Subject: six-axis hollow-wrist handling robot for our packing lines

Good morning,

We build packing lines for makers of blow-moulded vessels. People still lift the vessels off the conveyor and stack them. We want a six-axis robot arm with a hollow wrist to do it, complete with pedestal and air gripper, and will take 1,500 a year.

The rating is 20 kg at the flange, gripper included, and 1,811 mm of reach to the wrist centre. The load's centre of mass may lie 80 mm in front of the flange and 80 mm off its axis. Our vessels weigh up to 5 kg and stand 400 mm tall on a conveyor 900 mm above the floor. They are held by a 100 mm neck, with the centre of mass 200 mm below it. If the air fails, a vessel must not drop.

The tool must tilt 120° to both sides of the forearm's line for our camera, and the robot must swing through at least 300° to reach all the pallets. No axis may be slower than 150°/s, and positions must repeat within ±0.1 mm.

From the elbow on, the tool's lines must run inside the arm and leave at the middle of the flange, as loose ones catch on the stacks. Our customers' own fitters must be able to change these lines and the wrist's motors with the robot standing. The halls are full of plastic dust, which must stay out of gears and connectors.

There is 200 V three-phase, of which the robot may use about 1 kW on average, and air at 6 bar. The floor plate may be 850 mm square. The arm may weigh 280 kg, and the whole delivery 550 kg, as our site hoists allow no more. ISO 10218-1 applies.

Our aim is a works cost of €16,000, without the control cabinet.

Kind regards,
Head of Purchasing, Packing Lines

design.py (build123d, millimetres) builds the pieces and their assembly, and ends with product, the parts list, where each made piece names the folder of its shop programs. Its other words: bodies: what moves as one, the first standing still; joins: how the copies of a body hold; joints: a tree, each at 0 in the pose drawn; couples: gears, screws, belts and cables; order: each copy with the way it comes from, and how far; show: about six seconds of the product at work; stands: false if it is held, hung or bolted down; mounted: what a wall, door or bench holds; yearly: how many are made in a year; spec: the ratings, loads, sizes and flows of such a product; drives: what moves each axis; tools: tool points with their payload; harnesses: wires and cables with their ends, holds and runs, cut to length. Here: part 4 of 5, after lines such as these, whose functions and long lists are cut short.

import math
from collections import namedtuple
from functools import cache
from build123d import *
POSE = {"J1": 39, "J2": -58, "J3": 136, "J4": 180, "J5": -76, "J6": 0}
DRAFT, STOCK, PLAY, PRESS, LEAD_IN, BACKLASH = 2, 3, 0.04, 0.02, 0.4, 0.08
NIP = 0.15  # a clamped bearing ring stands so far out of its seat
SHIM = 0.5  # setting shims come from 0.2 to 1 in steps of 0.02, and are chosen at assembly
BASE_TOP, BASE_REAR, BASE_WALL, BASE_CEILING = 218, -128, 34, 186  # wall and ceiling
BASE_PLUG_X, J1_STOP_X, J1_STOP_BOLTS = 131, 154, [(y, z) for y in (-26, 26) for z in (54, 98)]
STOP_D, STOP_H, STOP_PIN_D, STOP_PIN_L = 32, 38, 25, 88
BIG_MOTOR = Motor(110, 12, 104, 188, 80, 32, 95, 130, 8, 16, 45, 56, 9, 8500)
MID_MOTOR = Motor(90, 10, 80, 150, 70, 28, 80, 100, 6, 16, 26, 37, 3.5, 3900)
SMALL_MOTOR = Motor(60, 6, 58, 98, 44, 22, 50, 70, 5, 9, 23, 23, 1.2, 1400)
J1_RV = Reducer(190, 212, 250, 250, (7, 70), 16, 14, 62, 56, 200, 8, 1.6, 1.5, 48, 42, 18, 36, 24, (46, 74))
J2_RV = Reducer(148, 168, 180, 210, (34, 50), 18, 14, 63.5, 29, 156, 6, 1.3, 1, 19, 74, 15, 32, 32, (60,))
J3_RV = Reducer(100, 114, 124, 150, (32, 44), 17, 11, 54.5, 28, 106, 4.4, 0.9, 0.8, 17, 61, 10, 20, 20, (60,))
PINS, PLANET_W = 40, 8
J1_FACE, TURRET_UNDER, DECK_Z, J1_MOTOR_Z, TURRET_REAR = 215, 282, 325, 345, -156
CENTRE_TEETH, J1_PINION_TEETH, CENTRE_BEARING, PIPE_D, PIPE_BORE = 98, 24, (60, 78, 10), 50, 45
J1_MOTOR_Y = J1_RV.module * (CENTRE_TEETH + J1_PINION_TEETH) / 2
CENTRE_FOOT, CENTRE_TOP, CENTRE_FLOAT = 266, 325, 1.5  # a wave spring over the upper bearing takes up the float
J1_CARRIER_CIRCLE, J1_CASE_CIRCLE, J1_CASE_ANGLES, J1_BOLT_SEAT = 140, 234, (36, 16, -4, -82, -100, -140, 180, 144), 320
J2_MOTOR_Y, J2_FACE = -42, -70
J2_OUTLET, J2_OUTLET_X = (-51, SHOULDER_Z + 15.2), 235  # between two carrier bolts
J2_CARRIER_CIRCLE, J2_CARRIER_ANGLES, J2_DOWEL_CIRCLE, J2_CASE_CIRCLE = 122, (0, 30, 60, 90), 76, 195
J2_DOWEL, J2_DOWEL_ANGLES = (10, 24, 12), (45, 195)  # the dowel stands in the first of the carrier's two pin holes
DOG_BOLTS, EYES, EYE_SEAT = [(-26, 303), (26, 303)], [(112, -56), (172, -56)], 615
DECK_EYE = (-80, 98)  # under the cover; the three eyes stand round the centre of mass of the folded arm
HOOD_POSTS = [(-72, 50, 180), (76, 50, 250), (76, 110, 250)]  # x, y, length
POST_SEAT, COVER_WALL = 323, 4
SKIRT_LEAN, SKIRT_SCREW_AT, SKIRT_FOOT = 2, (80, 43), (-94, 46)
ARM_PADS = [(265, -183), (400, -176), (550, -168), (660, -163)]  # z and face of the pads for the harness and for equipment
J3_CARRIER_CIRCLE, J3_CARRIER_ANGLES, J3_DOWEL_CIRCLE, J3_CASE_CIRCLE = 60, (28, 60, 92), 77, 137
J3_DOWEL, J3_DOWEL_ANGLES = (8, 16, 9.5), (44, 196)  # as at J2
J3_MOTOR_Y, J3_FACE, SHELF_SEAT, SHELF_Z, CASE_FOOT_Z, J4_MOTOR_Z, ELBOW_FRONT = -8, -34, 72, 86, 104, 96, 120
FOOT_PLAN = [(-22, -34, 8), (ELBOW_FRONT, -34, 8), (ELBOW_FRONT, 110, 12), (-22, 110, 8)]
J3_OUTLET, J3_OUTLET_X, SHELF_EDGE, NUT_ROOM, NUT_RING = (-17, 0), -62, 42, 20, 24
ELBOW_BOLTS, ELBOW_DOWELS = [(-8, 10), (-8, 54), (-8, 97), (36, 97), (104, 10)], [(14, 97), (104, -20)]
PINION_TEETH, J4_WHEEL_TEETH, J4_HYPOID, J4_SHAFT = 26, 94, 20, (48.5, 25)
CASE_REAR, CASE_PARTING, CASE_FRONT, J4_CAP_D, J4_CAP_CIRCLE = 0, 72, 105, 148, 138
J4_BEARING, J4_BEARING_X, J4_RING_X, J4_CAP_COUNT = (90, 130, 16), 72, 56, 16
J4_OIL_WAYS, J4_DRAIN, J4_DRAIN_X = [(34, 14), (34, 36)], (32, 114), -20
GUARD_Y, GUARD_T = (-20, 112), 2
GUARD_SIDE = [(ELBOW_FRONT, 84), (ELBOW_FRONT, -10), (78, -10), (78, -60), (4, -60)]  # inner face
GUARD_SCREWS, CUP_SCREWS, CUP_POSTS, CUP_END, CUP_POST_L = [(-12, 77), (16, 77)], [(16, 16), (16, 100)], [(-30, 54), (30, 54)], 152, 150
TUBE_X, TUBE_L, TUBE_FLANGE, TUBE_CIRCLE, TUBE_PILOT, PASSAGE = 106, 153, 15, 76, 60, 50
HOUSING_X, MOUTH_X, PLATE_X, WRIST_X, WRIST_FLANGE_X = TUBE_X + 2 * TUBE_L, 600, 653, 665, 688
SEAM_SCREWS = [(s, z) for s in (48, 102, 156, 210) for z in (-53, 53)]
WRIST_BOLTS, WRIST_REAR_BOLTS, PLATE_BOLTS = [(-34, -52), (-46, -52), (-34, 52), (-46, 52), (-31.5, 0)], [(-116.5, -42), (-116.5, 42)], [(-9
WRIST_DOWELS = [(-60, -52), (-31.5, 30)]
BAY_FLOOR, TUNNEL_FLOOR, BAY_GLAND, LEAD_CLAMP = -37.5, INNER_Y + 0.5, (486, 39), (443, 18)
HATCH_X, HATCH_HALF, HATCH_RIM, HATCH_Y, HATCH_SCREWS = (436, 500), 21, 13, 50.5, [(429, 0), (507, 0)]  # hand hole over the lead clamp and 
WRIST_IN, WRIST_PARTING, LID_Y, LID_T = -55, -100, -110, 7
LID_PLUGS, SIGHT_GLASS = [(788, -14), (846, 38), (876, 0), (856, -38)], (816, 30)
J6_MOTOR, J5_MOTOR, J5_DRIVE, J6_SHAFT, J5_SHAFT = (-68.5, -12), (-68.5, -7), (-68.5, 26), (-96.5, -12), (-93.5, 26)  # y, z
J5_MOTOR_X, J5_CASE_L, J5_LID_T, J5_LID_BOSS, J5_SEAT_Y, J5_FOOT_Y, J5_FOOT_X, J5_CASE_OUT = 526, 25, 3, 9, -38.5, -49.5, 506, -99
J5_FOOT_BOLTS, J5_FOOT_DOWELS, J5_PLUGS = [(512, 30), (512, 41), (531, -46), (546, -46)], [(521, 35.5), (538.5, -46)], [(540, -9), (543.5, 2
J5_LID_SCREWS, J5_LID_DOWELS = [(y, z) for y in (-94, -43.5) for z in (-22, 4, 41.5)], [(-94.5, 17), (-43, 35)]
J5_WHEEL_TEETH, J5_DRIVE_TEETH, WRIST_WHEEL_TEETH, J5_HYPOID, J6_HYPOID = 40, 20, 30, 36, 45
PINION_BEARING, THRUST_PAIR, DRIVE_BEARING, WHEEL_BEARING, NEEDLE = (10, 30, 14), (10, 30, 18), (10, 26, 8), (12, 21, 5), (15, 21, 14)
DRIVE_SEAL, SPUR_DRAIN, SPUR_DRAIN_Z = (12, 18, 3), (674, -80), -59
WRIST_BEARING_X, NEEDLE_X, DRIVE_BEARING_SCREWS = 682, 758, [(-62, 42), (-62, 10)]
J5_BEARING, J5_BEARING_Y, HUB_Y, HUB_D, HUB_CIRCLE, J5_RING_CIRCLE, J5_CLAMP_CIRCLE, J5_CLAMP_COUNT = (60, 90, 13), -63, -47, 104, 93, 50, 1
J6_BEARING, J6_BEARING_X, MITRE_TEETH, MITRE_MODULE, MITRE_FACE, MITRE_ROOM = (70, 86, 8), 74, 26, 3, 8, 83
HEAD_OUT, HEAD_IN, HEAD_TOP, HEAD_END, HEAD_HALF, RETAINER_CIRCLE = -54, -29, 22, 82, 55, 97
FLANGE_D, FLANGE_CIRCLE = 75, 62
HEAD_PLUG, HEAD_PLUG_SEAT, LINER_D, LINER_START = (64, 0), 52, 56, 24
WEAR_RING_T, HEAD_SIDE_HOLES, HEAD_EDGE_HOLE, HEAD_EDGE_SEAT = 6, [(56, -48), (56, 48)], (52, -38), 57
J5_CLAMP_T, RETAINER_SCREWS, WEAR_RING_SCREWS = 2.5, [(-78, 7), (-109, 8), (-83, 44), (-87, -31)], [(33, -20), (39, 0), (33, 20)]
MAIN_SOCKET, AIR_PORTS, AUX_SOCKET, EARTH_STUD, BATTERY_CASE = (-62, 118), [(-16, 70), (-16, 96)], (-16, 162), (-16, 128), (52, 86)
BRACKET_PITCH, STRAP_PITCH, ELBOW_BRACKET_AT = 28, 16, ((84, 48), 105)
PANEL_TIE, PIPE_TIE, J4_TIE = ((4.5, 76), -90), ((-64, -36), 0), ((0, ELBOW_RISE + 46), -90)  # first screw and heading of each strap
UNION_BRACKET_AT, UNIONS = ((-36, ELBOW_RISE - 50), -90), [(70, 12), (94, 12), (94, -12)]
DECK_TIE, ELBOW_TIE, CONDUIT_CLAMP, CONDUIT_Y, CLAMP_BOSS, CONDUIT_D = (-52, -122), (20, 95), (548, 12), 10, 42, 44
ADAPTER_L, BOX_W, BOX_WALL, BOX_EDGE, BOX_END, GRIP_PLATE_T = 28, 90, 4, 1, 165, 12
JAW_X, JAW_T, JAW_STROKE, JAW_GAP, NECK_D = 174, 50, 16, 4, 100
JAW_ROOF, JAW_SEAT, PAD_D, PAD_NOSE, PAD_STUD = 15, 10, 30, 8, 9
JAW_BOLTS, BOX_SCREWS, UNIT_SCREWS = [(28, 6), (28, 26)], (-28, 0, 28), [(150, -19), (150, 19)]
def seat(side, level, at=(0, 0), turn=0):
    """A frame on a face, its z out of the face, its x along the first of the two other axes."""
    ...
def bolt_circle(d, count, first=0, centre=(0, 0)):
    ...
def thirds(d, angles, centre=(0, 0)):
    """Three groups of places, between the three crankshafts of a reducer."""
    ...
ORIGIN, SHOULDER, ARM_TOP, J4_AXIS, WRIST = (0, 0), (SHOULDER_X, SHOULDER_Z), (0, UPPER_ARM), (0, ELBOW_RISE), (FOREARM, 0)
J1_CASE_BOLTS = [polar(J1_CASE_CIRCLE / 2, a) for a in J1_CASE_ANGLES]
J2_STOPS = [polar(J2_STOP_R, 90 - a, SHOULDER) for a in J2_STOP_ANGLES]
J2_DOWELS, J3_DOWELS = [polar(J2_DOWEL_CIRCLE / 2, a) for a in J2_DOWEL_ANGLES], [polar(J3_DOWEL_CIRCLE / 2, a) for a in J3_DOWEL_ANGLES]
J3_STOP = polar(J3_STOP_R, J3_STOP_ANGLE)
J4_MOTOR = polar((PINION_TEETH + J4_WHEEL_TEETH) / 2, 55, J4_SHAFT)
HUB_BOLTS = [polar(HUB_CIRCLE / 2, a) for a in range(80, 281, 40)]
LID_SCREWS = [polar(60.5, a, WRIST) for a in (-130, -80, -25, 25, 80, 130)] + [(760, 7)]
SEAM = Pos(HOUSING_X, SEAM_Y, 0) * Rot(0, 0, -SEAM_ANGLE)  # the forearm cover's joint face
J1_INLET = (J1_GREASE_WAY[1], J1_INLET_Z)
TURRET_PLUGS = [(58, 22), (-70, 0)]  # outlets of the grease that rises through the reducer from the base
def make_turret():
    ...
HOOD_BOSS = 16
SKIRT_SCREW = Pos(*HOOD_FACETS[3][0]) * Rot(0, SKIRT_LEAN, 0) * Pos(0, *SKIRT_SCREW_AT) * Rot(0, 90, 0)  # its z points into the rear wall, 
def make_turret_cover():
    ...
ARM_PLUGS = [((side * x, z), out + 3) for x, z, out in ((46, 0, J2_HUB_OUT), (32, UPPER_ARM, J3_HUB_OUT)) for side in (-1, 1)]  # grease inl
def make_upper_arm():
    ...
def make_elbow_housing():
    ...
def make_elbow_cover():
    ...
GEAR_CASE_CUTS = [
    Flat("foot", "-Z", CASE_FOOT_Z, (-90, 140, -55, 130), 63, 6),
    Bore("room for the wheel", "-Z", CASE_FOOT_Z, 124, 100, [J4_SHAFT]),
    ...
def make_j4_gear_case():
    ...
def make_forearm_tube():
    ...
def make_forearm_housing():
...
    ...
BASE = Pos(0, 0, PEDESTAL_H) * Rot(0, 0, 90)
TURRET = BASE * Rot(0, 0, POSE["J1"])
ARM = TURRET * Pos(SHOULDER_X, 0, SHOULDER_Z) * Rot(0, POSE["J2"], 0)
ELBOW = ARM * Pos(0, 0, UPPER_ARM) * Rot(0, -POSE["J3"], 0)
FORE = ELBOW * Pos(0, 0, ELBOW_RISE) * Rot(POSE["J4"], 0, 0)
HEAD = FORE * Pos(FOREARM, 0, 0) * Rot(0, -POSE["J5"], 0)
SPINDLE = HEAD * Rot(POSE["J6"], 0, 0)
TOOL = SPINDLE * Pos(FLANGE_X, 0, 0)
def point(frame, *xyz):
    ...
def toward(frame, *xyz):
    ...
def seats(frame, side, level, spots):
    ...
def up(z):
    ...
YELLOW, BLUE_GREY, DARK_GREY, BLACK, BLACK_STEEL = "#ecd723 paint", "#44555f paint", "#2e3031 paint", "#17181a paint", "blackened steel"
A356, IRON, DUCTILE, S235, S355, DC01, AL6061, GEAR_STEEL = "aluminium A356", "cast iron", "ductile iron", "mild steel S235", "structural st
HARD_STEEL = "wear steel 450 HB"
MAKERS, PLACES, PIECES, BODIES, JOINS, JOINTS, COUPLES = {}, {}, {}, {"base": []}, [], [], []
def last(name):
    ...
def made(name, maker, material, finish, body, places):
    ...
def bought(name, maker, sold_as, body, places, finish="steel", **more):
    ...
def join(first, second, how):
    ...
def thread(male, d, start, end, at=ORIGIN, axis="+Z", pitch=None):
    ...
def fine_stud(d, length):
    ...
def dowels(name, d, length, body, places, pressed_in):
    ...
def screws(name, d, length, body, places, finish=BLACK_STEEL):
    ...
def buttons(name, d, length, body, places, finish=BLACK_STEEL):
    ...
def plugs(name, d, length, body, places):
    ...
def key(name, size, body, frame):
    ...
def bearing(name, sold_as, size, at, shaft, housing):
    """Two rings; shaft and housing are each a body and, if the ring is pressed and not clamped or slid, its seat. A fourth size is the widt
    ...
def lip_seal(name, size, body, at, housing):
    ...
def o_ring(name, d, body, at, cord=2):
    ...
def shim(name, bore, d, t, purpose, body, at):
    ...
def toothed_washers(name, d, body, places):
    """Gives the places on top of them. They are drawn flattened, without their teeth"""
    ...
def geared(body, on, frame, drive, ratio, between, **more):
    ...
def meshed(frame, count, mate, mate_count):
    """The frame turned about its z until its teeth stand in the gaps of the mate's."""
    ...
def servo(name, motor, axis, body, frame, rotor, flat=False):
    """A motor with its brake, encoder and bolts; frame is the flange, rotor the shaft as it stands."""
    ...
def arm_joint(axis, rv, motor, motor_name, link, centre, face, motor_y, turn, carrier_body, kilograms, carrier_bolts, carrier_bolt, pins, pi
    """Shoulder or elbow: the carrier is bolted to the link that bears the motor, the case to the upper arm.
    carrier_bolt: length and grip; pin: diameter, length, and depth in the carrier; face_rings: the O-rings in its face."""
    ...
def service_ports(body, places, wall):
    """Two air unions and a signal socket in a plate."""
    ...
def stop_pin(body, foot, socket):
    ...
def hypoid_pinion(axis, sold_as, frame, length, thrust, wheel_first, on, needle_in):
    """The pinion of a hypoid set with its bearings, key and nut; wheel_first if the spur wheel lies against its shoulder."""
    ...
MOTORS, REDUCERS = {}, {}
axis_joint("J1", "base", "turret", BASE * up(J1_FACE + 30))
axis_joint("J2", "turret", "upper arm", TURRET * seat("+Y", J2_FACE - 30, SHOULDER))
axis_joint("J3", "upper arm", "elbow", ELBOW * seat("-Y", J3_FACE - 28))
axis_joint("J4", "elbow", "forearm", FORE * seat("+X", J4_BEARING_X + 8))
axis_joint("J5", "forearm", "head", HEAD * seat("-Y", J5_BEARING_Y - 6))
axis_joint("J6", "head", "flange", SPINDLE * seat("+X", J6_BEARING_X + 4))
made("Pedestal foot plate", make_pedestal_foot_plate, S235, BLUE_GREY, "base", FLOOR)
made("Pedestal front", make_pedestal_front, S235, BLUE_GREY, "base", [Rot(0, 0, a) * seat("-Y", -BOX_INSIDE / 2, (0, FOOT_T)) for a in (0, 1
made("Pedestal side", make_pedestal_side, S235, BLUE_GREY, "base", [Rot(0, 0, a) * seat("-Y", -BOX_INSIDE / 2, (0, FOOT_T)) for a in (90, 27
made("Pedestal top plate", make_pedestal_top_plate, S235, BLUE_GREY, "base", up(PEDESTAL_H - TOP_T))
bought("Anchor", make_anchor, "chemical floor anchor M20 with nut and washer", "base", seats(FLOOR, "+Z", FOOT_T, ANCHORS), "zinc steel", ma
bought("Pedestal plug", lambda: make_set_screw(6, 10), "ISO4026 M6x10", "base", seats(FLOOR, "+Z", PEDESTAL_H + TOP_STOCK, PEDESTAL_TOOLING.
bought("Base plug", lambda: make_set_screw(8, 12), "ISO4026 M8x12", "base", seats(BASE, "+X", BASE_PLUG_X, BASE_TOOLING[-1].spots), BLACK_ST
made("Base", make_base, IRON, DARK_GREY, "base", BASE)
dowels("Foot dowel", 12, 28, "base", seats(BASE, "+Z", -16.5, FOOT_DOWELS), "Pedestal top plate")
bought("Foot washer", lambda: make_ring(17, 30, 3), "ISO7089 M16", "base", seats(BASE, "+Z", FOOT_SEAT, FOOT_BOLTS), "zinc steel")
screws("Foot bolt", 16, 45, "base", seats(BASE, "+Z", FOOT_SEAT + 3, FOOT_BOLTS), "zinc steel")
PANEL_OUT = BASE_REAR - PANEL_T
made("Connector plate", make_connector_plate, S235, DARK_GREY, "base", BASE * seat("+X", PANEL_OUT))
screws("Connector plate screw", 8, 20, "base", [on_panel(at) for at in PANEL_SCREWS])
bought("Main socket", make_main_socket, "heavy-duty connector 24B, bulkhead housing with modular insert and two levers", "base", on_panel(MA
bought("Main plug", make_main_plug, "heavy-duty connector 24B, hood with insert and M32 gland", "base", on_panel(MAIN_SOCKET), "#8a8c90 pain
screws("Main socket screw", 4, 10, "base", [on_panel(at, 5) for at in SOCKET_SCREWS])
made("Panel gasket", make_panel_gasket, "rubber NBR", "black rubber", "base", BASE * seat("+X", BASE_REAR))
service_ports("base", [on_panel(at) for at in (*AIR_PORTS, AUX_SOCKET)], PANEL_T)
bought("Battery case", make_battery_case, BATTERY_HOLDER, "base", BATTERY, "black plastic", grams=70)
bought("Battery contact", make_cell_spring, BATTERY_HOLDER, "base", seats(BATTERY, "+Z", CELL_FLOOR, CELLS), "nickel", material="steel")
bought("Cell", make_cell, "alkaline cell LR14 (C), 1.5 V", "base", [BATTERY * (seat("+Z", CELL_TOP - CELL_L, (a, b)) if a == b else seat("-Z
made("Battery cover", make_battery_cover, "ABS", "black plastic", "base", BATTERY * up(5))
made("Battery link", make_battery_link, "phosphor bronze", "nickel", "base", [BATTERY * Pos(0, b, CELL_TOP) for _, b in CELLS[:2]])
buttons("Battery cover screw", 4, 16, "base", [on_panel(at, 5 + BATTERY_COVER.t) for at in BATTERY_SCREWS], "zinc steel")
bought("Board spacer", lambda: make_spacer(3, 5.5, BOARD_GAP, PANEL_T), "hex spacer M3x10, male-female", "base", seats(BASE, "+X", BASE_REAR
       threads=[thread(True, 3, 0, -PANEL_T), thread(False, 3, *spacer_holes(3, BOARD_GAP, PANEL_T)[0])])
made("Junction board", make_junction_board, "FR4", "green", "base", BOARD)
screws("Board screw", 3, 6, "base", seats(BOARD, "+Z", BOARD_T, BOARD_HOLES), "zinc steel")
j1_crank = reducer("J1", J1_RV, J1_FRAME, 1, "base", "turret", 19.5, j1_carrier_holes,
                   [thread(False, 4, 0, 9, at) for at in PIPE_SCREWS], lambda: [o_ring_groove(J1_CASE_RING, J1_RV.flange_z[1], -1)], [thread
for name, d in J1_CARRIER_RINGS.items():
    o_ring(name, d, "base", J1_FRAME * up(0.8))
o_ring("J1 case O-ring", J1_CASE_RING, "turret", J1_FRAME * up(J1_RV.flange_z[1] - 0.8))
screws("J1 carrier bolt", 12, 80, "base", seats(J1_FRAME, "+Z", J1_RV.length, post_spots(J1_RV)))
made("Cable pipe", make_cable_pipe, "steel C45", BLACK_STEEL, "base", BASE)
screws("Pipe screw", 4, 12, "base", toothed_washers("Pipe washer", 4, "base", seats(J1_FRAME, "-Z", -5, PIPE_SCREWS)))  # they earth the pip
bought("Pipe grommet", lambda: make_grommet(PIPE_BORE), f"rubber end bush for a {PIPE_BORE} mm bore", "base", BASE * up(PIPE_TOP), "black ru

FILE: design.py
# The boot keeps dust that falls down the pipe off the connectors. It stretches, so that it can be tied to the strap while the connector plate is out
bought("Pipe boot", make_pipe_boot, f"soft pleated rubber boot with a plug end for a {PIPE_BORE} mm bore, {BOOT_L + 20} long, stretches to 220", "base", BASE * seat("-Z", PIPE_FOOT), "black rubber", material="rubber NBR")
join("Pipe boot", "Cable pipe", "press")
centre_gear = meshed(BASE, J1_RV.sun, j1_crank, J1_RV.planet)
made("Centre gear", make_centre_gear, GEAR_STEEL, "steel", "centre gear", centre_gear)
geared("centre gear", "base", centre_gear * up(271), "J1 crank 1", -J1_RV.planet / J1_RV.sun, ["Centre gear-1", "J1 crankshaft-1"])
bearing("J1 input bearing", PIECES["J1 reducer case"]["bought"], CENTRE_BEARING, BASE * up(CENTRE_FOOT), ["centre gear"], ["base", "J1 reducer carrier"])  # comes in the reducer, under its crank gears
join("J1 input bearing inner ring", "Centre gear", "glue")  # medium-strength anaerobic retaining compound, so that the turning ring does not creep
REDUCERS["J1"] += [last(f"J1 input bearing {part} ring") for part in ("inner", "outer")]
bearing("Centre bearing", "ball bearing 6812, 60x78x10", CENTRE_BEARING, BASE * up(315), ["centre gear", "Centre gear"], ["turret"])
bought("Centre wave washer", lambda: make_ring(69, 77.5, CENTRE_FLOAT), f"wave spring washer for a {CENTRE_BEARING[1]} mm bearing, 3.5 high when free, 150 N at {CENTRE_FLOAT}", "turret", TURRET * up(CENTRE_TOP),
       material="spring steel")
made("Turret", make_turret, IRON, YELLOW, "turret", TURRET)
screws("J1 case bolt", 10, 50, "turret", seats(TURRET, "+Z", J1_BOLT_SEAT, J1_CASE_BOLTS))
lip_seal("Pipe seal", (PIPE_D, 65, 8), "turret", TURRET * seat("-Z", 335), "Turret")
j1_flange = TURRET * seat("-Z", J1_MOTOR_Z, (0, J1_MOTOR_Y), 90)
j1_rotor = meshed(j1_flange, J1_PINION_TEETH, centre_gear, CENTRE_TEETH)
servo("Main motor", BIG_MOTOR, "J1", "turret", j1_flange, j1_rotor)
made("J1 pinion", make_j1_pinion, GEAR_STEEL, "steel", "J1 rotor", j1_rotor)
bought("J1 pinion washer", lambda: make_ring(10.5, 25, 4), "heavy washer DIN 7349 M10, hardened", "J1 rotor", j1_rotor * up(J1_PINION["teeth"][0].end), material="steel")
bought("J1 pinion nut", lambda: make_nut(10, 16, 5), "ISO4035 M10", "J1 rotor", PLACES["J1 pinion washer"][0] * up(4))
CENTRE_RATIO = PINS * J1_RV.planet / J1_RV.sun
geared("J1 rotor", "turret", j1_rotor, "centre gear", (CENTRE_RATIO + 1) / CENTRE_RATIO * CENTRE_TEETH / J1_PINION_TEETH, ["J1 pinion-1", "Centre gear-1"], planet=True)
made("J1 stop dog", make_j1_stop_dog, S355, YELLOW, "turret", TURRET * seat("+X", TURRET_REAR - J1_STOP_DOG.t))
screws("Stop dog bolt", 12, 40, "turret", seats(TURRET, "-X", TURRET_REAR - J1_STOP_DOG.t, DOG_BOLTS))
made("J1 stop post", make_j1_stop_post, S355, DARK_GREY, "base", BASE * seat("+X", J1_STOP_X))
screws("Stop post bolt", 16, 50, "base", seats(BASE, "+X", J1_STOP_X + J1_STOP_POST.t, J1_STOP_BOLTS))
plugs("Base grease plug", 10, 8, "base", BASE * seat("+X", J1_STOP_X, J1_INLET))
bought("Stop", make_stop, "urethane stop 32x38 on a steel core", "turret", seats(TURRET, "-Y", J2_FACE - 2, J2_STOPS), "black plastic", grams=90)
screws("Stop bolt", 10, 40, "turret", [at * up(STOP_H - 13) for at in PLACES["Stop"]])
bought("Lifting eye", make_lifting_eye, "eye bolt DIN 580 M10", "turret", [*seats(TURRET, "+Z", EYE_SEAT, EYES), TURRET * seat("+Z", POST_SEAT, DECK_EYE, 55)], "zinc steel", material="steel", threads=[thread(True, 10, 0, -17)])
plugs("Turret grease plug", 10, 8, "turret", seats(TURRET, "+Z", J1_MOTOR_Z, TURRET_PLUGS))
for x, y, length in HOOD_POSTS:
    bought("Short cover post" if length < 200 else "Long cover post", lambda length=length: make_spacer(8, 13, length, 12), f"hex spacer M8x{length}, male-female", "turret", TURRET * Pos(x, y, POST_SEAT), "zinc steel",
           material="steel", threads=[thread(True, 8, 0, -12), thread(False, 8, *spacer_holes(8, length, 12)[0])])
    screws("Turret cover screw", 8, 30, "turret", TURRET * Pos(x, y, POST_SEAT + length + HOOD_BOSS))
made("Turret cover", make_turret_cover, A356, YELLOW, "turret", TURRET)
made("Skirt bracket", make_skirt_bracket, S355, "zinc steel", "turret", TURRET * SKIRT_SCREW * up(COVER_WALL))
buttons("Skirt screw", 6, 12, "turret", [TURRET * seat("+Z", POST_SEAT + SKIRT_BRACKET.t, SKIRT_FOOT), TURRET * SKIRT_SCREW * seat("-Z", 0)])

# ---- J2, upper arm and J3
J2_CARRIER_RINGS = {"J2 carrier O-ring": J2_RV.carrier - 10, "J2 inner O-ring": 98}  # outside and inside the carrier's bolts, whose heads lie in the open
arm_joint("J2", J2_RV, BIG_MOTOR, "Main motor", TURRET, SHOULDER, J2_FACE, J2_MOTOR_Y, -90, "turret", 13.5, thirds(J2_CARRIER_CIRCLE, J2_CARRIER_ANGLES), (30, 16), J2_DOWELS, J2_DOWEL, J2_CASE_CIRCLE, (6, 30), J2_INPUT_GEAR, make_j2_input_gear, J2_CARRIER_RINGS)
plugs("Grease outlet plug", 8, 6, "turret", TURRET * seat("+X", J2_OUTLET_X, J2_OUTLET))
made("Upper arm", make_upper_arm, A356, YELLOW, "upper arm", ARM)
plugs("Arm grease plug", 10, 8, "upper arm", [ARM * seat("-Y", face, at) for at, face in ARM_PLUGS])
arm_joint("J3", J3_RV, MID_MOTOR, "J3 motor", ELBOW, ORIGIN, J3_FACE, J3_MOTOR_Y, 180, "elbow", 5.8, thirds(J3_CARRIER_CIRCLE, J3_CARRIER_ANGLES), (25, 11), J3_DOWELS, J3_DOWEL, J3_CASE_CIRCLE, (5, 25), J3_INPUT_GEAR, make_j3_input_gear, {"J3 carrier O-ring": J3_RV.carrier - 10})
plugs("Grease outlet plug", 8, 6, "elbow", ELBOW * seat("-X", J3_OUTLET_X, J3_OUTLET))
made("Elbow housing", make_elbow_housing, DUCTILE, YELLOW, "elbow", ELBOW)
stop_pin("elbow", ELBOW * seat("-Y", J3_MOTOR_Y, J3_STOP), "Elbow housing")
bought("Elbow cover post", lambda: make_spacer(5, 8, CUP_POST_L, 0), f"hex spacer M5x{CUP_POST_L}, female-female", "elbow", seats(ELBOW, "+Y", J3_MOTOR_Y + STOCK, CUP_POSTS), "zinc steel", material="steel",
       threads=[thread(False, 5, *hole) for hole in spacer_holes(5, CUP_POST_L, 0)])
screws("Elbow post screw", 5, 35, "elbow", seats(ELBOW, "-Y", J3_FACE + 4, CUP_POSTS))
made("Elbow cover", make_elbow_cover, A356, YELLOW, "elbow", ELBOW)
buttons("Elbow cover screw", 5, 16, "elbow", seats(ELBOW, "+Y", CUP_END - 1, CUP_POSTS))

made("J4 motor guard", make_j4_motor_guard, DC01, YELLOW, "elbow", ELBOW * seat("+X", ELBOW_FRONT, (0, GUARD_SIDE[0][1]), -90))
screws("Guard screw", 4, 10, "elbow", seats(ELBOW, "+X", ELBOW_FRONT + GUARD_T, GUARD_SCREWS))
screws("Guard top screw", 4, 8, "elbow", seats(ELBOW, "-Z", GUARD_SIDE[-1][1] - GUARD_T, CUP_SCREWS))

# ---- J4
J4_SET, J5_SET, J6_SET = (f"hypoid reducer gear set {ratio}:1, lapped pair" for ratio in (J4_HYPOID, J5_HYPOID, J6_HYPOID))
J4_FIXED, J4_TURNING, J4_WHEEL_Z = ELBOW * seat("+X", 0, J4_AXIS), FORE * seat("+X", 0), CASE_FOOT_Z + NIP + WHEEL_L
made("J4 cartridge", make_j4_cartridge, AL6061, YELLOW, "elbow", ELBOW)
made("J4 gear case", make_j4_gear_case, A356, YELLOW, "elbow", ELBOW)
dowels("Elbow dowel", 6, 32, "elbow", seats(ELBOW, "+Z", SHELF_Z - 7, ELBOW_DOWELS), "J4 cartridge")
screws("Elbow bolt", 8, 50, "elbow", seats(ELBOW, "-Z", SHELF_SEAT, ELBOW_BOLTS))
o_ring("Cartridge O-ring", NUT_RING, "elbow", ELBOW * seat("+Z", SHELF_Z - 0.8, J4_SHAFT))
j4_shaft = ELBOW * seat("+Z", J4_WHEEL_Z, J4_SHAFT)
hypoid_pinion("J4", J4_SET, j4_shaft, 92, ("Pinion bearing", "double-row ball bearing 3200, 10x30x14", PINION_BEARING), True, "elbow", ("J4 gear case", 49 - NIP))
made("J4 wheel", make_j4_wheel, GEAR_STEEL, "steel", "J4 pinion shaft", j4_shaft * seat("-Z", 0))
made("J4 retainer", make_j4_retainer, S355, "steel", "elbow", ELBOW * seat("+Z", CASE_FOOT_Z + NIP, J4_SHAFT))
buttons("J4 retainer screw", 4, 10, "elbow", seats(PLACES["J4 retainer"][0], "+Z", J4_RETAINER.t, J4_RETAINER_SCREWS))
j4_flange = ELBOW * seat("+Z", J4_MOTOR_Z, J4_MOTOR, 90)
j4_rotor = meshed(j4_flange, PINION_TEETH, j4_shaft, J4_WHEEL_TEETH)
servo("J4 motor", SMALL_MOTOR, "J4", "elbow", j4_flange, j4_rotor)
bought("J4 ring gear", make_j4_ring_gear, J4_SET, "forearm", J4_TURNING, material="steel")
made("J4 gear shim", make_j4_gear_shim, "stainless spring steel 301", "steel", "forearm", J4_TURNING * up(J4_BEARING_X - SHIM))
geared("J4 pinion shaft", "elbow", j4_shaft * up(-22), "J4", J4_HYPOID, ["J4 hypoid pinion-1", "J4 ring gear-1"], unit=True)
geared("J4 rotor", "elbow", j4_rotor, "J4 pinion shaft", -J4_WHEEL_TEETH / PINION_TEETH, ["Motor pinion-1", "J4 wheel-1"])
made("J4 spindle", make_j4_spindle, "alloy steel 42CrMo4", "steel", "forearm", J4_TURNING)
bearing("J4 bearing", "crossed-roller bearing RB9016, 90x130x16", J4_BEARING, J4_TURNING * up(J4_BEARING_X), ["forearm"], ["elbow"])
made("J4 bearing cap", make_j4_bearing_cap, AL6061, YELLOW, "elbow", J4_FIXED)
screws("J4 cap screw", 4, 25, "elbow", seats(J4_FIXED, "+Z", J4_CAP_SEAT, bolt_circle(J4_CAP_CIRCLE, J4_CAP_COUNT)))
lip_seal("J4 lip seal", (100, 115, 9), "elbow", J4_FIXED * seat("-Z", 101), "J4 bearing cap")
lip_seal("J4 rear seal", (55, 68, 8), "elbow", J4_FIXED * up(CASE_REAR + 2), "J4 gear case")
screws("Forearm bolt", 6, 55, "forearm", seats(J4_TURNING, "-Z", 62, bolt_circle(TUBE_CIRCLE, 9, 90)))
o_ring("Forearm bolt O-ring", BOLT_RING[0], "forearm", seats(J4_TURNING, "+Z", (BOLT_RING_SEAT + TUBE_X) / 2, bolt_circle(TUBE_CIRCLE, 9, 90)), BOLT_RING[1])

# ---- Forearm
TUBES = [FORE * Pos(TUBE_X + k * TUBE_L, 0, 0) * Rot(180 * k, 0, 0) for k in (0, 1)]
made("Forearm tube", make_forearm_tube, A356, YELLOW, "forearm", TUBES)
made("Centring ring", make_centring_ring, AL6061, "aluminium", "forearm", [tube * seat("+X", TUBE_L) for tube in TUBES])
for name, tube in zip(("Rear tube bolt", "Front tube bolt"), TUBES):
    screws(name, 6, 25, "forearm", seats(tube, "-X", TUBE_L - TUBE_FLANGE + 1, bolt_circle(TUBE_CIRCLE, 9, 270)))
made("Forearm housing", make_forearm_housing, A356, YELLOW, "forearm", FORE)
made("Forearm hatch", make_forearm_hatch, DC01, YELLOW, "forearm", FORE * seat("+Y", HATCH_Y))
buttons("Hatch screw", 4, 10, "forearm", seats(FORE, "+Y", HATCH_Y + FOREARM_HATCH.t, HATCH_SCREWS))
made("Forearm gasket", make_forearm_gasket, "rubber NBR", "black rubber", "forearm", FORE * SEAM * seat("-Y", 0))
made("Forearm cover", make_forearm_cover, A356, YELLOW, "forearm", FORE * SEAM)
screws("Forearm cover screw", 4, 16, "forearm", seats(FORE * SEAM, "-Y", SEAM_SEAT, SEAM_SCREWS))
made("Wrist motor plate", make_wrist_motor_plate, AL6061, YELLOW, "forearm", FORE)
screws("Motor plate bolt", 6, 16, "forearm", seats(FORE, "+X", PLATE_SEAT, PLATE_BOLTS))
made("Wrist body", make_wrist_body, A356, YELLOW, "forearm", FORE)
screws("Wrist bolt", 6, 45, "forearm", seats(FORE, "+X", WRIST_FLANGE_X, WRIST_BOLTS))
screws("Outer wrist bolt", 5, 20, "forearm", seats(FORE, "-X", PLATE_SEAT, WRIST_REAR_BOLTS))
dowels("Wrist dowel", 5, 28, "forearm", seats(FORE, "+X", PLATE_X - 8, WRIST_DOWELS), "Wrist motor plate")

# ---- J5 and J6 drives
j5_shaft, j6_shaft = seats(FORE, "+X", WRIST_BEARING_X + THRUST_PAIR[2], [J5_SHAFT, J6_SHAFT])
for axis, sold_as, shaft, length in (("J5", J5_SET, j5_shaft, 103), ("J6", J6_SET, j6_shaft, 115)):
    hypoid_pinion(axis, sold_as, shaft, length, ("Wrist pinion bearing", "matched pair of 40 degree angular-contact ball bearings 7200 B DB, 10x30x18", THRUST_PAIR), False, "forearm", ("Wrist body", NEEDLE_X - WRIST_BEARING_X - THRUST_PAIR[2]))
    made("Wrist wheel", make_wrist_wheel, GEAR_STEEL, "steel", f"{axis} pinion shaft", shaft * up(-WHEEL_L - THRUST_PAIR[2]))
    shim("Thrust shim", 22, THRUST_PAIR[1], SHIM, "the retainer's nip on the measured pair", "forearm", shaft)
made("Wrist retainer", make_wrist_retainer, "steel C45", "steel", "forearm", FORE)
screws("Wrist retainer screw", 4, 12, "forearm", seats(FORE, "-X", WRIST_RETAINER["start"], RETAINER_SCREWS))
j5_drive = meshed(FORE * seat("+X", 0, J5_DRIVE), J5_DRIVE_TEETH, j5_shaft, WRIST_WHEEL_TEETH)
made("J5 drive shaft", make_j5_drive_shaft, "alloy steel 42CrMo4", "steel", "J5 drive shaft", j5_drive)
made("J5 drive pinion", make_j5_drive_pinion, GEAR_STEEL, "steel", "J5 drive shaft", j5_drive * up(SPUR_X))
made("J5 wheel", make_j5_wheel, GEAR_STEEL, "steel", "J5 drive shaft", j5_drive)
made("J5 coupling", make_j5_coupling, "alloy steel 42CrMo4", "steel", "J5 drive shaft", j5_drive * up(COUPLING_X))
bought("Coupling clip", lambda: make_e_clip(CLIP_GROOVE.floor, 14, 0.9), f"DIN6799 {CLIP_GROOVE.floor}", "J5 drive shaft", j5_drive * up(CLIP_GROOVE.start), BLACK_STEEL)
for name, size in zip(("Coupling key", "Coupling key", "J5 drive pinion key"), (*STUB_KEYS, PINION_KEY)):
    key(name, size, "J5 drive shaft", j5_drive)
join("J5 drive pinion", "J5 drive shaft", "press")
made("J5 gear case", make_j5_gear_case, AL6061, "aluminium", "forearm", FORE)
screws("J5 case bolt", 5, 20, "forearm", seats(FORE, "-Y", J5_FOOT_Y, J5_FOOT_BOLTS))
dowels("J5 case dowel", 4, 16, "forearm", seats(FORE, "-Y", J5_SEAT_Y + 7, J5_FOOT_DOWELS), "Forearm housing")
made("J5 gear lid", make_j5_gear_lid, AL6061, "aluminium", "forearm", FORE)
dowels("J5 lid dowel", 3, 12, "forearm", seats(FORE, "+X", J5_CASE_END - 5.5, J5_LID_DOWELS), "J5 gear case")
buttons("J5 lid screw", 3, 10, "forearm", seats(FORE, "+X", J5_CASE_END + J5_LID_T, J5_LID_SCREWS))
plugs("J5 grease plug", 8, 6, "forearm", seats(FORE, "-Y", J5_CASE_OUT, J5_PLUGS))
lip_seal("Drive seal", DRIVE_SEAL, "forearm", FORE * seat("-X", J5_LID_END, J5_DRIVE), "J5 gear lid")
lip_seal("Drive seal", DRIVE_SEAL, "forearm", FORE * seat("+X", PLATE_X + 0.3, J5_DRIVE), "Wrist motor plate")
bearing("Wheel bearing", "BEARING 6801", WHEEL_BEARING, j5_drive * up(J5_SPUR_X - 6), ["J5 drive shaft", "J5 wheel"], ["forearm", "J5 gear case"])
bearing("Wheel bearing", "BEARING 6801", WHEEL_BEARING, j5_drive * up(J5_CASE_END), ["J5 drive shaft", "J5 wheel"], ["forearm"])
bearing("Drive bearing", "BEARING 6000", DRIVE_BEARING, j5_drive * up(DRIVE_BEARING_X), ["J5 drive shaft", "J5 drive shaft"], ["forearm"])
bought("Keeper washer", lambda: make_ring(4.3, 12, 1), "large washer ISO 7093 M4", "forearm", seats(FORE, "+X", WRIST_X, DRIVE_BEARING_SCREWS), material="steel")
buttons("Keeper screw", 4, 6, "forearm", seats(FORE, "+X", WRIST_X + 1, DRIVE_BEARING_SCREWS))
j5_flange, j6_flange = FORE * seat("+X", J5_MOTOR_X, J5_MOTOR, 180), FORE * seat("+X", PLATE_X, J6_MOTOR, 180)
j5_rotor, j6_rotor = meshed(j5_flange, PINION_TEETH, j5_drive, J5_WHEEL_TEETH), meshed(j6_flange, PINION_TEETH, j6_shaft, WRIST_WHEEL_TEETH)
servo("Wrist motor", SMALL_MOTOR, "J5", "forearm", j5_flange, j5_rotor, True)
servo("Wrist motor", SMALL_MOTOR, "J6", "forearm", j6_flange, j6_rotor, True)

# ---- Wrist
J5_FIXED, J5_TURNING, J6_FIXED, J6_TURNING = FORE * seat("-Y", 0, WRIST), HEAD * seat("-Y", 0), HEAD * seat("+X", 0), SPINDLE * seat("+X", 0)
cross_shaft = J5_TURNING * Rot(0, 0, 180 / MITRE_TEETH - POSE["J6"])
made("Wrist head", make_wrist_head, A356, YELLOW, "head", HEAD)
made("J5 hub", make_j5_hub, "alloy steel 42CrMo4", "steel", "head", J5_TURNING)
o_ring("J5 hub O-ring", (HUB_D + HUB_GROOVE.floor) / 2, "head", J5_TURNING * up((HUB_GROOVE.start + HUB_GROOVE.end) / 2), HUB_CORD)
screws("Hub bolt", 5, 25, "head", seats(HEAD, "+Y", HEAD_IN, HUB_BOLTS))
bearing("J5 bearing", "crossed-roller bearing RB6013, 60x90x13", J5_BEARING, J5_TURNING * up(-J5_BEARING_Y), ["head"], ["forearm"])
lip_seal("J5 lip seal", (70, 85, 7), "forearm", J5_FIXED * up(-WRIST_IN), "Wrist body")
made("J5 clamp ring", make_j5_clamp_ring, HARD_STEEL, "steel", "forearm", J5_FIXED * up(-J5_RING_Y))
buttons("J5 clamp screw", 4, 10, "forearm", seats(J5_FIXED, "+Z", J5_CLAMP_T - J5_RING_Y, bolt_circle(J5_CLAMP_CIRCLE, J5_CLAMP_COUNT)))
bought("J5 ring gear", make_j5_ring_gear, J5_SET, "head", J5_TURNING, material="steel", threads=[thread(False, 5, SHIM - J5_RING_Y, 83, at) for at in bolt_circle(J5_RING_CIRCLE, 8)])
made("J5 gear shim", make_j5_gear_shim, "stainless spring steel 301", "steel", "head", J5_TURNING * up(-J5_RING_Y))
screws("J5 ring gear bolt", 5, 30, "head", seats(J5_TURNING, "-Z", HUB_SEAT, bolt_circle(J5_RING_CIRCLE, 8)))
made("Mitre pinion", make_mitre_pinion, HARD_STEEL, "steel", "cross shaft", cross_shaft)
for shoulder in (seat("-Z", CROSS_SPACER["piece"].start), up(CROSS_BEARINGS_AT[1])):
    bearing("Cross bearing", "taper roller bearing 32904, 20x37x12", CROSS_BEARING, cross_shaft * shoulder, ["cross shaft"], ["head", "J5 hub"])
bought("J6 ring gear", make_j6_ring_gear, J6_SET, "cross shaft", cross_shaft, material="steel")
made("Cross spacer", make_cross_spacer, "steel C45", "steel", "cross shaft", cross_shaft)
join("J6 ring gear", "Mitre pinion", "press")
shim("Mitre shim", CROSS_BEARING[0], 28, SHIM_T, "the backlash", "cross shaft", cross_shaft * up(-HUB_Y - SHIM_T))
shim("J6 gear shim", CROSS_BEARING[0], 28, SHIM_T, "the backlash", "cross shaft", cross_shaft * up(-J5_RING_Y))
bought("Cross shaft washer", lambda: make_ring(13, 24, 2.5), f"ISO7089 M{CROSS_THREAD}", "cross shaft", cross_shaft * up(CROSS_END))
bought("Cross shaft nut", lambda: make_nut(CROSS_THREAD, 18, 6), f"ISO4035 M{CROSS_THREAD}", "cross shaft", cross_shaft * up(CROSS_END + 2.5))
made("Mitre spindle", make_mitre_spindle, HARD_STEEL, "steel", "flange", J6_TURNING)
bearing("J6 bearing", "crossed-roller bearing RA7008, 70x86x8", J6_BEARING, J6_TURNING * up(J6_BEARING_X), ["flange"], ["head"])
made("J6 retainer", make_j6_retainer, "steel C45", BLACK_STEEL, "head", J6_FIXED)
o_ring("J6 retainer O-ring", J6_BEARING[1] + 1.5, "head", J6_FIXED * up(HEAD_END - 0.6), 1.5)
screws("J6 retainer screw", 3, 20, "head", seats(J6_FIXED, "+Z", HEAD_END + 11, bolt_circle(RETAINER_CIRCLE, 12, 15)))
lip_seal("J6 lip seal", (FLANGE_D, 90, 6), "head", J6_FIXED * seat("-Z", HEAD_END + 10), "J6 retainer")
made("Tool flange", make_tool_flange, "alloy steel 42CrMo4", BLACK_STEEL, "flange", J6_TURNING)
screws("Flange screw", 4, 20, "flange", seats(J6_TURNING, "+Z", FLANGE_SEAT, bolt_circle(FLANGE_CIRCLE, 6, 30)))
made("Wear ring", make_wear_ring, "PTFE", "white plastic", "head", HEAD)
made("Wrist liner", make_wrist_liner, "steel C45", BLACK_STEEL, "head", J6_FIXED)
join("Wrist liner", "Wrist head", "press")
bought("J6 inner seal", make_x_ring, "rotary X-ring seal 53x1.78 NBR", "head", J6_FIXED * up(sum(X_RING_GROOVE) / 2), "black rubber", material="rubber NBR")
plugs("Head oil plug", 8, 6, "head", HEAD * seat("+Y", HEAD_PLUG_SEAT, HEAD_PLUG))
dowels("Spindle dowel", 4, 20, "flange", J6_TURNING * seat("+Z", HEAD_END - 6.5, SPINDLE_DOWEL), "Tool flange")
screws("Wear ring screw", 4, 10, "head", seats(HEAD, "-X", HEAD_TOP - WEAR_RING_T, WEAR_RING_SCREWS), "zinc steel")
made("Wrist gasket", make_wrist_gasket, "rubber NBR", "black rubber", "forearm", FORE * seat("-Y", LID_Y))
made("Wrist cover", make_wrist_cover, AL6061, YELLOW, "forearm", FORE)
screws("Wrist cover screw", 4, 12, "forearm", seats(FORE, "-Y", LID_SEAT, LID_SCREWS))
plugs("Wrist oil plug", 8, 6, "forearm", seats(FORE, "-Y", LID_Y - LID_T, LID_PLUGS))
bought("Sight glass", make_sight_glass, "oil sight glass M16x1.5", "forearm", FORE * seat("-Y", LID_Y - LID_T, SIGHT_GLASS), "#3a2a14 plastic", grams=8, threads=fine_stud(16, 6))
plugs("J4 oil plug", 10, 8, "elbow", seats(ELBOW, "+Y", 84, GEAR_CASE_CUTS[-1].spots))
plugs("J4 drain plug", 10, 8, "elbow", ELBOW * seat("-X", J4_DRAIN_X, J4_DRAIN))
plugs("Wrist drain plug", 8, 6, "forearm", FORE * seat("-Z", SPUR_DRAIN_Z, SPUR_DRAIN))
geared("J5 pinion shaft", "forearm", j5_shaft * up(-7), "J5", J5_HYPOID, ["J5 hypoid pinion-1", "J5 ring gear-1"], unit=True)

geared("J5 drive shaft", "forearm", j5_drive * up(PLATE_X + 2), "J5 pinion shaft", -WRIST_WHEEL_TEETH / J5_DRIVE_TEETH, ["J5 drive pinion-1", "Wrist wheel-1"])
geared("J5 rotor", "forearm", j5_rotor, "J5 drive shaft", -J5_WHEEL_TEETH / PINION_TEETH, ["Motor pinion-2", "J5 wheel-1"])
# J5 turns the cross shaft too, which the controller makes up for at the J6 motor; these couples follow J6 alone
geared("cross shaft", "head", cross_shaft * up(60), "J6", -1, ["Mitre pinion-1", "Mitre spindle-1"])
geared("J6 pinion shaft", "forearm", j6_shaft * up(-7), "cross shaft", J6_HYPOID, ["J6 hypoid pinion-1", "J6 ring gear-1"], unit=True)
geared("J6 rotor", "forearm", j6_rotor, "J6 pinion shaft", -WRIST_WHEEL_TEETH / PINION_TEETH, ["Motor pinion-3", "Wrist wheel-2"])

# ---- Gripper
AIR_GRIPPER = f"parallel gripper: pneumatic cylinder with rack and pinion, {JAW_STROKE} mm a jaw, 400 N at 6 bar, of which 150 N by a closing spring that holds without air, with built-on pilot-operated check valve that traps the closing air, and 24 V jaw sensor"
made("Gripper adapter", make_gripper_adapter, AL6061, "#2a1d18 paint", "flange", TOOL * seat("+X", 0))
dowels("Tool dowel", 4, 10, "flange", TOOL * seat("+X", -5, FLANGE_DOWEL), "Tool flange")
made("Gripper plate", make_gripper_plate, AL6061, "aluminium", "flange", TOOL)
screws("Tool bolt", 5, 50, "flange", seats(TOOL, "+X", ADAPTER_L + GRIP_PLATE_T, bolt_circle(FLANGE_CIRCLE, 6)))
made("Gripper box", make_gripper_box, "aluminium 6063-T6", "aluminium", "flange", TOOL)
for name, side, s in (("Front box screw", "+Z", 1), ("Rear box screw", "-Z", -1)):
    buttons(name, 4, 12, "flange", seats(TOOL, side, s * BOX_W / 2, GRIPPER_BOX_CUTS[0].spots))
bought("Gripper body", make_gripper_body, AIR_GRIPPER, "flange", TOOL, "aluminium", grams=800, threads=[thread(False, 6, BOX_IN, BOX_IN - 12, at) for at in UNIT_SCREWS])
screws("Gripper screw", 6, 14, "flange", seats(TOOL, "+Z", BOX_W / 2, UNIT_SCREWS), "zinc steel")
for body, turn, name, maker in (("left jaw", 0, "Jaw", make_jaw), ("right jaw", 180, "Counter jaw", make_counter_jaw)):
    finger = TOOL * up(FINGER_Z) * Rot(turn, 0, 0)
    bought("Gripper finger", make_gripper_finger, AIR_GRIPPER, body, finger, grams=110, threads=[thread(False, 6, JAW_X, BOX_END + 0.5, (y, z - FINGER_Z), "+X") for y, z in JAW_BOLTS])
    made(name, maker, "acetal (POM)", "#e6dcc4 plastic", body, TOOL * Pos(JAW_X, 0, 0) * Rot(turn, 0, 0) * Rot(0, 90, 0))
    bought("Jaw pad", make_jaw_pad, f"rubber buffer {PAD_D}x{JAW_T - JAW_ROOF} with a rounded nose and an M8 stud, 70 Shore A", body, seats(PLACES[name][0], "+Z", JAW_ROOF, JAW_PADS), "#d9d2bd rubber",
           material="rubber NBR", threads=[thread(True, 8, 0, -PAD_STUD)])
    jaw_seats = seats(finger * up(-FINGER_Z), "+X", JAW_X + JAW_SEAT, JAW_BOLTS)
    bought("Jaw washer", lambda: make_ring(6.4, 12, 1.6), "ISO7089 M6", body, jaw_seats, "zinc steel")
    buttons("Jaw bolt", 6, 20, body, [at * up(1.6) for at in jaw_seats], "zinc steel")
    JOINTS.append({"name": body, "type": "slide", "on": "flange", "moves": body, "at": point(finger, BOX_END - 8, 16, 0), "axis": toward(finger, 0, 1, 0), "range": [-JAW_GAP, JAW_STROKE - JAW_GAP]})
COUPLES.append({"follows": "right jaw", "drive": "left jaw", "ratio": 1, "between": ["Gripper finger-2", "Gripper finger-1"], "unit": True})


# ======== Wiring
# Rails. The controller's cabinet (left out) holds the mains breaker and the fuses; its stop button cuts the amplifiers and the brakes' 24 V.
#   200 V three-phase, one amplifier a motor: J1 and J2 14 A, J3 6 A, J4 to J6 2 A, each with its own earth wire.
#   24 V for the brakes, one output each: 0.8 A on J1 and J2, 0.4 A on the others. They close without power.
#   5 V, 0.6 A (limited to 1 A) for the six encoders, shared out by the junction board, which also passes on each encoder's RS-485 pair.
#   6 V from four C cells, through a resettable fuse and a diode on the board: keeps the encoders' turn counts without power.
#   24 V, 0.05 A for the jaw sensor through the auxiliary socket; 6 bar air for the gripper through the two air ports, from a 5/2 valve in the cell.
#   Earth: from the main socket to each motor, the connector plate, the base and the upper arm, and from the base to the pedestal. The motors earth the links that carry them.

def hold(frame, copy=None):
    return {**({"tie": copy} if copy else {}), "at": point(frame), "along": toward(frame, 1, 0, 0)}


def strap_hold(name, maker, sheet, body, frame, bundle):
    made(name, maker, S355, "zinc steel", body, frame)
    screws(f"{name} screw", 4, 8 if body == "base" else 12, body, seats(frame, "+Z", sheet.t, sheet.holes))
    return hold(frame * leg(sheet, len(sheet.bends)) * Pos(max(sheet.outline)[0] - TONGUE_END, 0, -bundle / 2), last(name))


def bracket_hold(name, maker, sheet, body, frame, under=False):
    made(name, maker, S355, YELLOW, body, frame)
    buttons(f"{name} screw", 6, 12, body, seats(frame, "+Z", sheet.t, sheet.holes))
    x, y = (sum(corner[k] for slot in sheet.windows for corner in slot) / 16 for k in (0, 1))
    return hold(frame * leg(sheet, 1) * (Pos(x, y, -SLEEVE_D / 2) * Rot(0, 0, 90) if under else Pos(x, y, sheet.t + SLEEVE_D / 2)), last(name))


def mount_hold(body, frame, bundle):
    bought("Tie mount", make_tie_mount, "heavy-duty cable tie mount for M6, PA66", body, frame, "black plastic", material="PA6")
    buttons("Tie mount screw", 6, 12, body, frame * up(MOUNT_SEAT))
    return hold(frame * up(MOUNT_H + bundle / 2), last("Tie mount"))


def clamp_hold(name, bore, half, height, frame, wall, screw):
    """A clamp that is screwed into the forearm open, and snapped shut when its cable lies in it: through the hatch, or the tunnel's mouth."""
    bought(name, lambda: make_clamp(bore, half, height), f"hinged stand-off clamp {bore} mm, PA6, with an M6 insert", "forearm", frame, "black plastic", material="PA6", threads=[thread(False, 6, 0, 9.5)])
    buttons(f"{name} screw", 6, screw, "forearm", frame * seat("-Z", -wall))
    return {"by": last(name), **hold(frame * up(height))}


def gland_hold(name, sold_as, bore, body, frame):
    bought(name, lambda: make_gland(bore), sold_as, body, frame, "black plastic", material="PA6", threads=[thread(True, 20, 0, -8)])
    return {"by": last(name), **hold(frame * up(12) * Rot(0, -90, 0))}


def end(copy, by, frame, at, out, row=None, **more):
    return {"on": copy, "by": by, "at": point(frame, *at), "out": toward(frame, *out), **({"row": toward(frame, *row)} if row else {}), **more}


def earth_point(body, frame):
    """A ring terminal on a toothed washer and a face left bare; its wire leaves along the frame's x."""
    on_washer, = toothed_washers("Bond washer", 6, body, [frame])
    screws("Bond screw", 6, 12, body, on_washer * up(1), "zinc steel")
    return end(last("Bond screw"), "ring M6", on_washer, (0, 0, 0), (1, 0, 0), (0, 0, 1))


def socket_pins(first_row, count):
    pins = {str(k + 1): (PANEL_OUT + 12, MAIN_SOCKET[0] + 5 * (k % 6 - 2.5), MAIN_SOCKET[1] - 48 + 6 * (first_row + k // 6)) for k in range(count)}
    middle = [sum(pin[k] for pin in pins.values()) / count for k in range(3)]
    return end("Main socket-1", "ferrule", BASE, middle, (1, 0, 0), pins={number: point(BASE, *pin) for number, pin in pins.items()})


def led(frame, *points):
    return [point(frame, *p) for p in points]


SLEEVE_D, SLEEVE, WRIST_CONDUIT = 32, "grey sleeve 30", "sleeve 43"
# The conduit is clamped in the forearm and swivels in a cuff in the head. At every angle it carries the full loop that J5 needs at its ends, and bends on 55 mm or more
# The gripper's lines lie loose in it, so that J6 twists them over the 660 mm from the lead clamp to the gland.
bought("Conduit cuff", make_conduit_cuff, f"split swivel cuff for {CONDUIT_D} mm corrugated conduit, PA6", "head", J6_FIXED, "black plastic", material="PA6")

HOLDS = {
    "base": strap_hold("Base strap", make_base_strap, BASE_STRAP, "base", BASE * seat("+X", BASE_REAR, *PANEL_TIE), SLEEVE_D),
    "waist": strap_hold("Waist strap", make_waist_strap, WAIST_STRAP, "turret", TURRET * seat("+Z", J1_MOTOR_Z, *PIPE_TIE), SLEEVE_D),
    "deck": mount_hold("turret", TURRET * seat("+Z", POST_SEAT, DECK_TIE, -48), SLEEVE_D),
    "arm foot": bracket_hold("Arm bracket", make_arm_bracket, ARM_BRACKET, "upper arm", ARM * seat("-Y", ARM_PADS[0][1], (0, ARM_PADS[0][0]), -90)),
    "arm": mount_hold("upper arm", ARM * seat("-Y", ARM_PADS[1][1], (0, ARM_PADS[1][0] + BRACKET_PITCH / 2), 90), SLEEVE_D),
    "arm head": bracket_hold("Arm bracket", make_arm_bracket, ARM_BRACKET, "upper arm", ARM * seat("-Y", ARM_PADS[2][1], (0, ARM_PADS[2][0]), 90)),
    "elbow side": bracket_hold("Elbow bracket", make_elbow_bracket, ELBOW_BRACKET, "elbow", ELBOW * seat("-Y", J3_FACE - 2, *ELBOW_BRACKET_AT), True),
    "elbow": mount_hold("elbow", ELBOW * seat("-X", FOOT_PLAN[0][0], ELBOW_TIE), 18),
    "unions": hold(ELBOW * Pos(-10, -50, 110) * Rot(0, 0, -20)),
    "J4": strap_hold("J4 strap", make_j4_strap, J4_STRAP, "elbow", ELBOW * seat("-X", CASE_REAR, J4_TIE[0], -J4_TIE[1]), 19),
    "leads": clamp_hold("Lead clamp", 15, 6, 19, FORE * seat("+Y", TUNNEL_FLOOR, LEAD_CLAMP), TUNNEL_FLOOR - BAY_FLOOR - 2, 20),
    "forearm": gland_hold("Bay gland", "cable gland M20x1.5 with a multi-hole insert", 12, "forearm", FORE * seat("-Y", BAY_FLOOR + 2, BAY_GLAND)),
    "conduit": clamp_hold("Conduit clamp", CONDUIT_D, 10, CLAMP_BOSS - CONDUIT_Y, FORE * seat("-Y", CLAMP_BOSS, CONDUIT_CLAMP), 8, 16),
    "liner": hold(HEAD * Pos(40, 0, 0)),
    "gland": gland_hold("Gland", "cable gland M20x1.5 with a three-hole insert", 8.4, "flange", TOOL * seat("+X", ADAPTER_L + GRIP_PLATE_T)),
    "encoders": hold(BASE * Pos(-42, 46, 100) * Rot(0, 90, 0))}

# The gripper's hoses and sensor cable wear first, so they part at unions behind the elbow and are drawn out by themselves.
made("Union bracket", make_union_bracket, S355, YELLOW, "elbow", ELBOW * seat("-X", CASE_REAR, UNION_BRACKET_AT[0], -UNION_BRACKET_AT[1]))
buttons("Union bracket screw", 6, 12, "elbow", seats(PLACES["Union bracket"][0], "+Z", UNION_BRACKET.t, BRACKET_HOLES))
ELBOW_PORTS = seats(PLACES["Union bracket"][0] * leg(UNION_BRACKET, 1), "+Z", UNION_BRACKET.t, UNIONS)
service_ports("elbow", ELBOW_PORTS, UNION_BRACKET.t)
SENSOR_CABLE = {"kind": "4x0.08 robot cable", "cores": [
    [net, str(pin), str(pin), colour, 0.05] for pin, (net, colour) in enumerate((("+24V", "brown"), ("JAW_OPEN", "white"), ("0V", "blue"), ("JAW_SHUT", "black")), 1)]}

# The arm's harness goes in from above before the connector plate does: only its loose contacts, hose ends and PH plugs pass down the J1 pipe.
# Through J1 and J4 its wires lie unbound in a wide sleeve, so that each, under 4.5 mm thick, twists by itself: 385 and 412 degrees a metre at the ends of travel.
ENDS = {"power": socket_pins(0, 37),
        "arm earth": earth_point("upper arm", ARM * seat("-Y", ARM_PADS[1][1], (0, ARM_PADS[1][0] - BRACKET_PITCH / 2), -50)),
        "auxiliary": end("Auxiliary socket-1", "solder", BASE, (PANEL_OUT + 14, *AUX_SOCKET), (1, 0, 0), (0, 1, 0), pitch=2),
        "tool socket": end("Auxiliary socket-2", "solder", ELBOW_PORTS[2], (0, 0, -14), (0, 0, -1), (0, 1, 0), pitch=2),
        "tool plug": end("Auxiliary socket-2", "M12 4", ELBOW_PORTS[2], (0, 0, 15), (0, 0, 1), exit=toward(ELBOW, 0.3, 1, 0)),
        "sensor": end("Gripper body-1", "M8 4", TOOL, (PORT_X, *SENSOR_SOCKET), (-1, 0, 0), fitted_in_place=True)}
RUNS = [{"via": ["power", 200, *led(BASE, (-85, -60, 72), (-45, -52, 30), (-8, -18, 26)), "base"], "cover": "ties"},
        ["encoders", 160, *led(BASE, (-38, 46, 50), (-15, 22, 26)), "base"],
        ["auxiliary", 145, *led(BASE, (-75, -8, 160), (-45, 35, 135)), "encoders"],
        {"via": ["base", 442, *led(TURRET, (0, 0, PIPE_FOOT), (0, 0, PIPE_TOP)), "waist"], "cover": "sleeve 30"},
        {"via": ["waist", 390, *led(TURRET, (-40, -38, 550), (-85, -40, 560), (-118, -44, 490), (-98, -70, 372)), "deck"], "cover": "sleeve"},
        {"via": ["deck", 620, *led(TURRET, (20, -200, 375), (100, -235, 430), (125, -240, 510), (70, -235, 575)), "arm foot"], "cover": SLEEVE},
        {"via": ["arm foot", 200, "arm", 186, "arm head"], "cover": SLEEVE},
        ["arm foot", 190, *led(ARM, (28, -200, 290), (32, -186, 345)), "arm earth"],
        {"via": ["arm head", 740, *led(ELBOW, (-70, -245, 65), (0, -285, 35), (70, -325, 40), (130, -290, 60), (170, -190, 85), (165, -95, 95)), "elbow side"], "cover": SLEEVE},
        {"via": ["elbow side", 135, *led(ELBOW, (58, -54, 98)), "unions", 95, *led(ELBOW, (-40, -28, 104)), "elbow"], "cover": "sleeve"},
        ["unions", 110, *led(ELBOW, (-60, -34, 128)), "tool socket"],
        {"via": ["elbow", 245, *led(ELBOW, (-52, 62, 125), (-78, 45, 190), (-75, 12, 242)), "J4"], "cover": "sleeve"},
        ["tool plug", 70, "J4"],
        {"via": ["J4", 485, *led(FORE, (200, -6, 8), (400, -6, 14)), "leads"], "cover": "sleeve 14"},
        ["leads", 75, *led(FORE, (472, -8, 36)), "forearm"], ["leads", 108, "conduit"],
        {"via": ["conduit", 444, *led(FORE, (620, 2, 30), (690, -32, 88), (765, -34, 122), (818, -6, 72)), "liner"], "cover": WRIST_CONDUIT},
        ["liner", 114, "gland"], ["gland", 29, "sensor"]]
WIRES = [["PE", "power.37", "arm earth.1", "2.5 mm2 flex 600 V green-yellow", 0]]
CABLES = [{**SENSOR_CABLE, "from": "auxiliary", "to": "tool socket"}, {**SENSOR_CABLE, "from": "tool plug", "to": "sensor"}]
for k, (port, union, fitting) in enumerate(zip(AIR_PORTS, ELBOW_PORTS, AIR_FITTINGS), 1):
    ENDS[f"air {k}"] = end(f"Air port-{k}", "fitting", BASE, (PANEL_OUT + 14, *port), (1, 0, 0))
    ENDS[f"union {k}"] = end(f"Air port-{k + 2}", "fitting", union, (0, 0, -14), (0, 0, -1))
    RUNS += [[f"air {k}", 160 + 20 * k, *led(BASE, (-75, -22, port[1] - 20), (-30, -18, 26)), "base"], ["unions", 65 + 20 * k, f"union {k}"]]
    CABLES.append({"kind": "PU hose", "d": 4, "from": f"air {k}", "to": f"union {k}"})
    ENDS[f"tool air {k}"] = end(f"Air port-{k + 2}", "fitting", union, (0, 0, 16), (0, 0, 1))
    ENDS[f"cylinder {k}"] = end("Gripper body-1", "fitting", TOOL, (PORT_X, *fitting), (-1, 0, 0))
    RUNS += [[f"tool air {k}", 100 + 4 * k, *led(ELBOW, (-75, -28, 250)), "J4"], ["gland", 64, f"cylinder {k}"]]
    CABLES.append({"kind": "PU hose", "d": 4, "from": f"tool air {k}", "to": f"cylinder {k}"})

# Each motor: its hold, wire size and amps; plug and free length for power and encoder; the way in which angled plugs point; the way from the hold.
MOTOR_LEADS = {
    "J1": ("waist", "4 mm2", 14, (("M23 6", 195), ("M12 8", 225)), toward(TURRET, -1, 0, 0), led(TURRET, (-45, -20, 555), (-90, 0, 535))),
    "J2": ("waist", "4 mm2", 14, (("M23 6", 350), ("M12 8", 390)), toward(TURRET, 0, -1, 0), led(TURRET, (0, -25, 555), (50, -14, 530), (75, -10, 460), (120, -5, 436))),
    "J3": ("elbow", "1 mm2", 6, (("M17 7", 135), ("M12 8", 175)), toward(ELBOW, 0, 0, 1), led(ELBOW, (-60, 70, 98))),
    "J4": ("elbow", "0.34 mm2", 2, (("M12 power 6", 225), ("M8 6", 275)), toward(ELBOW, -0.3, 0, 1), led(ELBOW, (-38, 105, 115), (20, 132, 125))),
    "J5": ("forearm", "0.34 mm2", 2, (("Micro-Fit 2x3", 90), ("JST GH 6", 100)), None, led(FORE, (480, -80, 42))),
    "J6": ("forearm", "0.34 mm2", 2, (("Micro-Fit 2x3", 180), ("JST GH 6", 180)), None, led(FORE, (495, -85, 38), (530, -109, 32), (565, -109, 32)))}
# Contacts for U, V, W, earth and the brake. The leading earth contact, bonded to the shell, is the third of an M23 (1, 2, earth, 4, 5, 6) and the last of an M17 6+PE or M12 5+PE.
POWER_PINS = {"M23 6": (1, 2, 6, 3, 4, 5), "M17 7": (1, 2, 3, 7, 4, 5), "M12 power 6": (1, 2, 3, 6, 4, 5), "Micro-Fit 2x3": (1, 2, 3, 4, 5, 6)}
ENCODER_CORES = [("+5V", "red", 0.1), ("GND", "black", 0.1), ("{}_DP", "blue", 0.02), ("{}_DN", "white", 0.02), ("VBAT", "orange", 0.001), ("SCREEN", "grey", 0)]
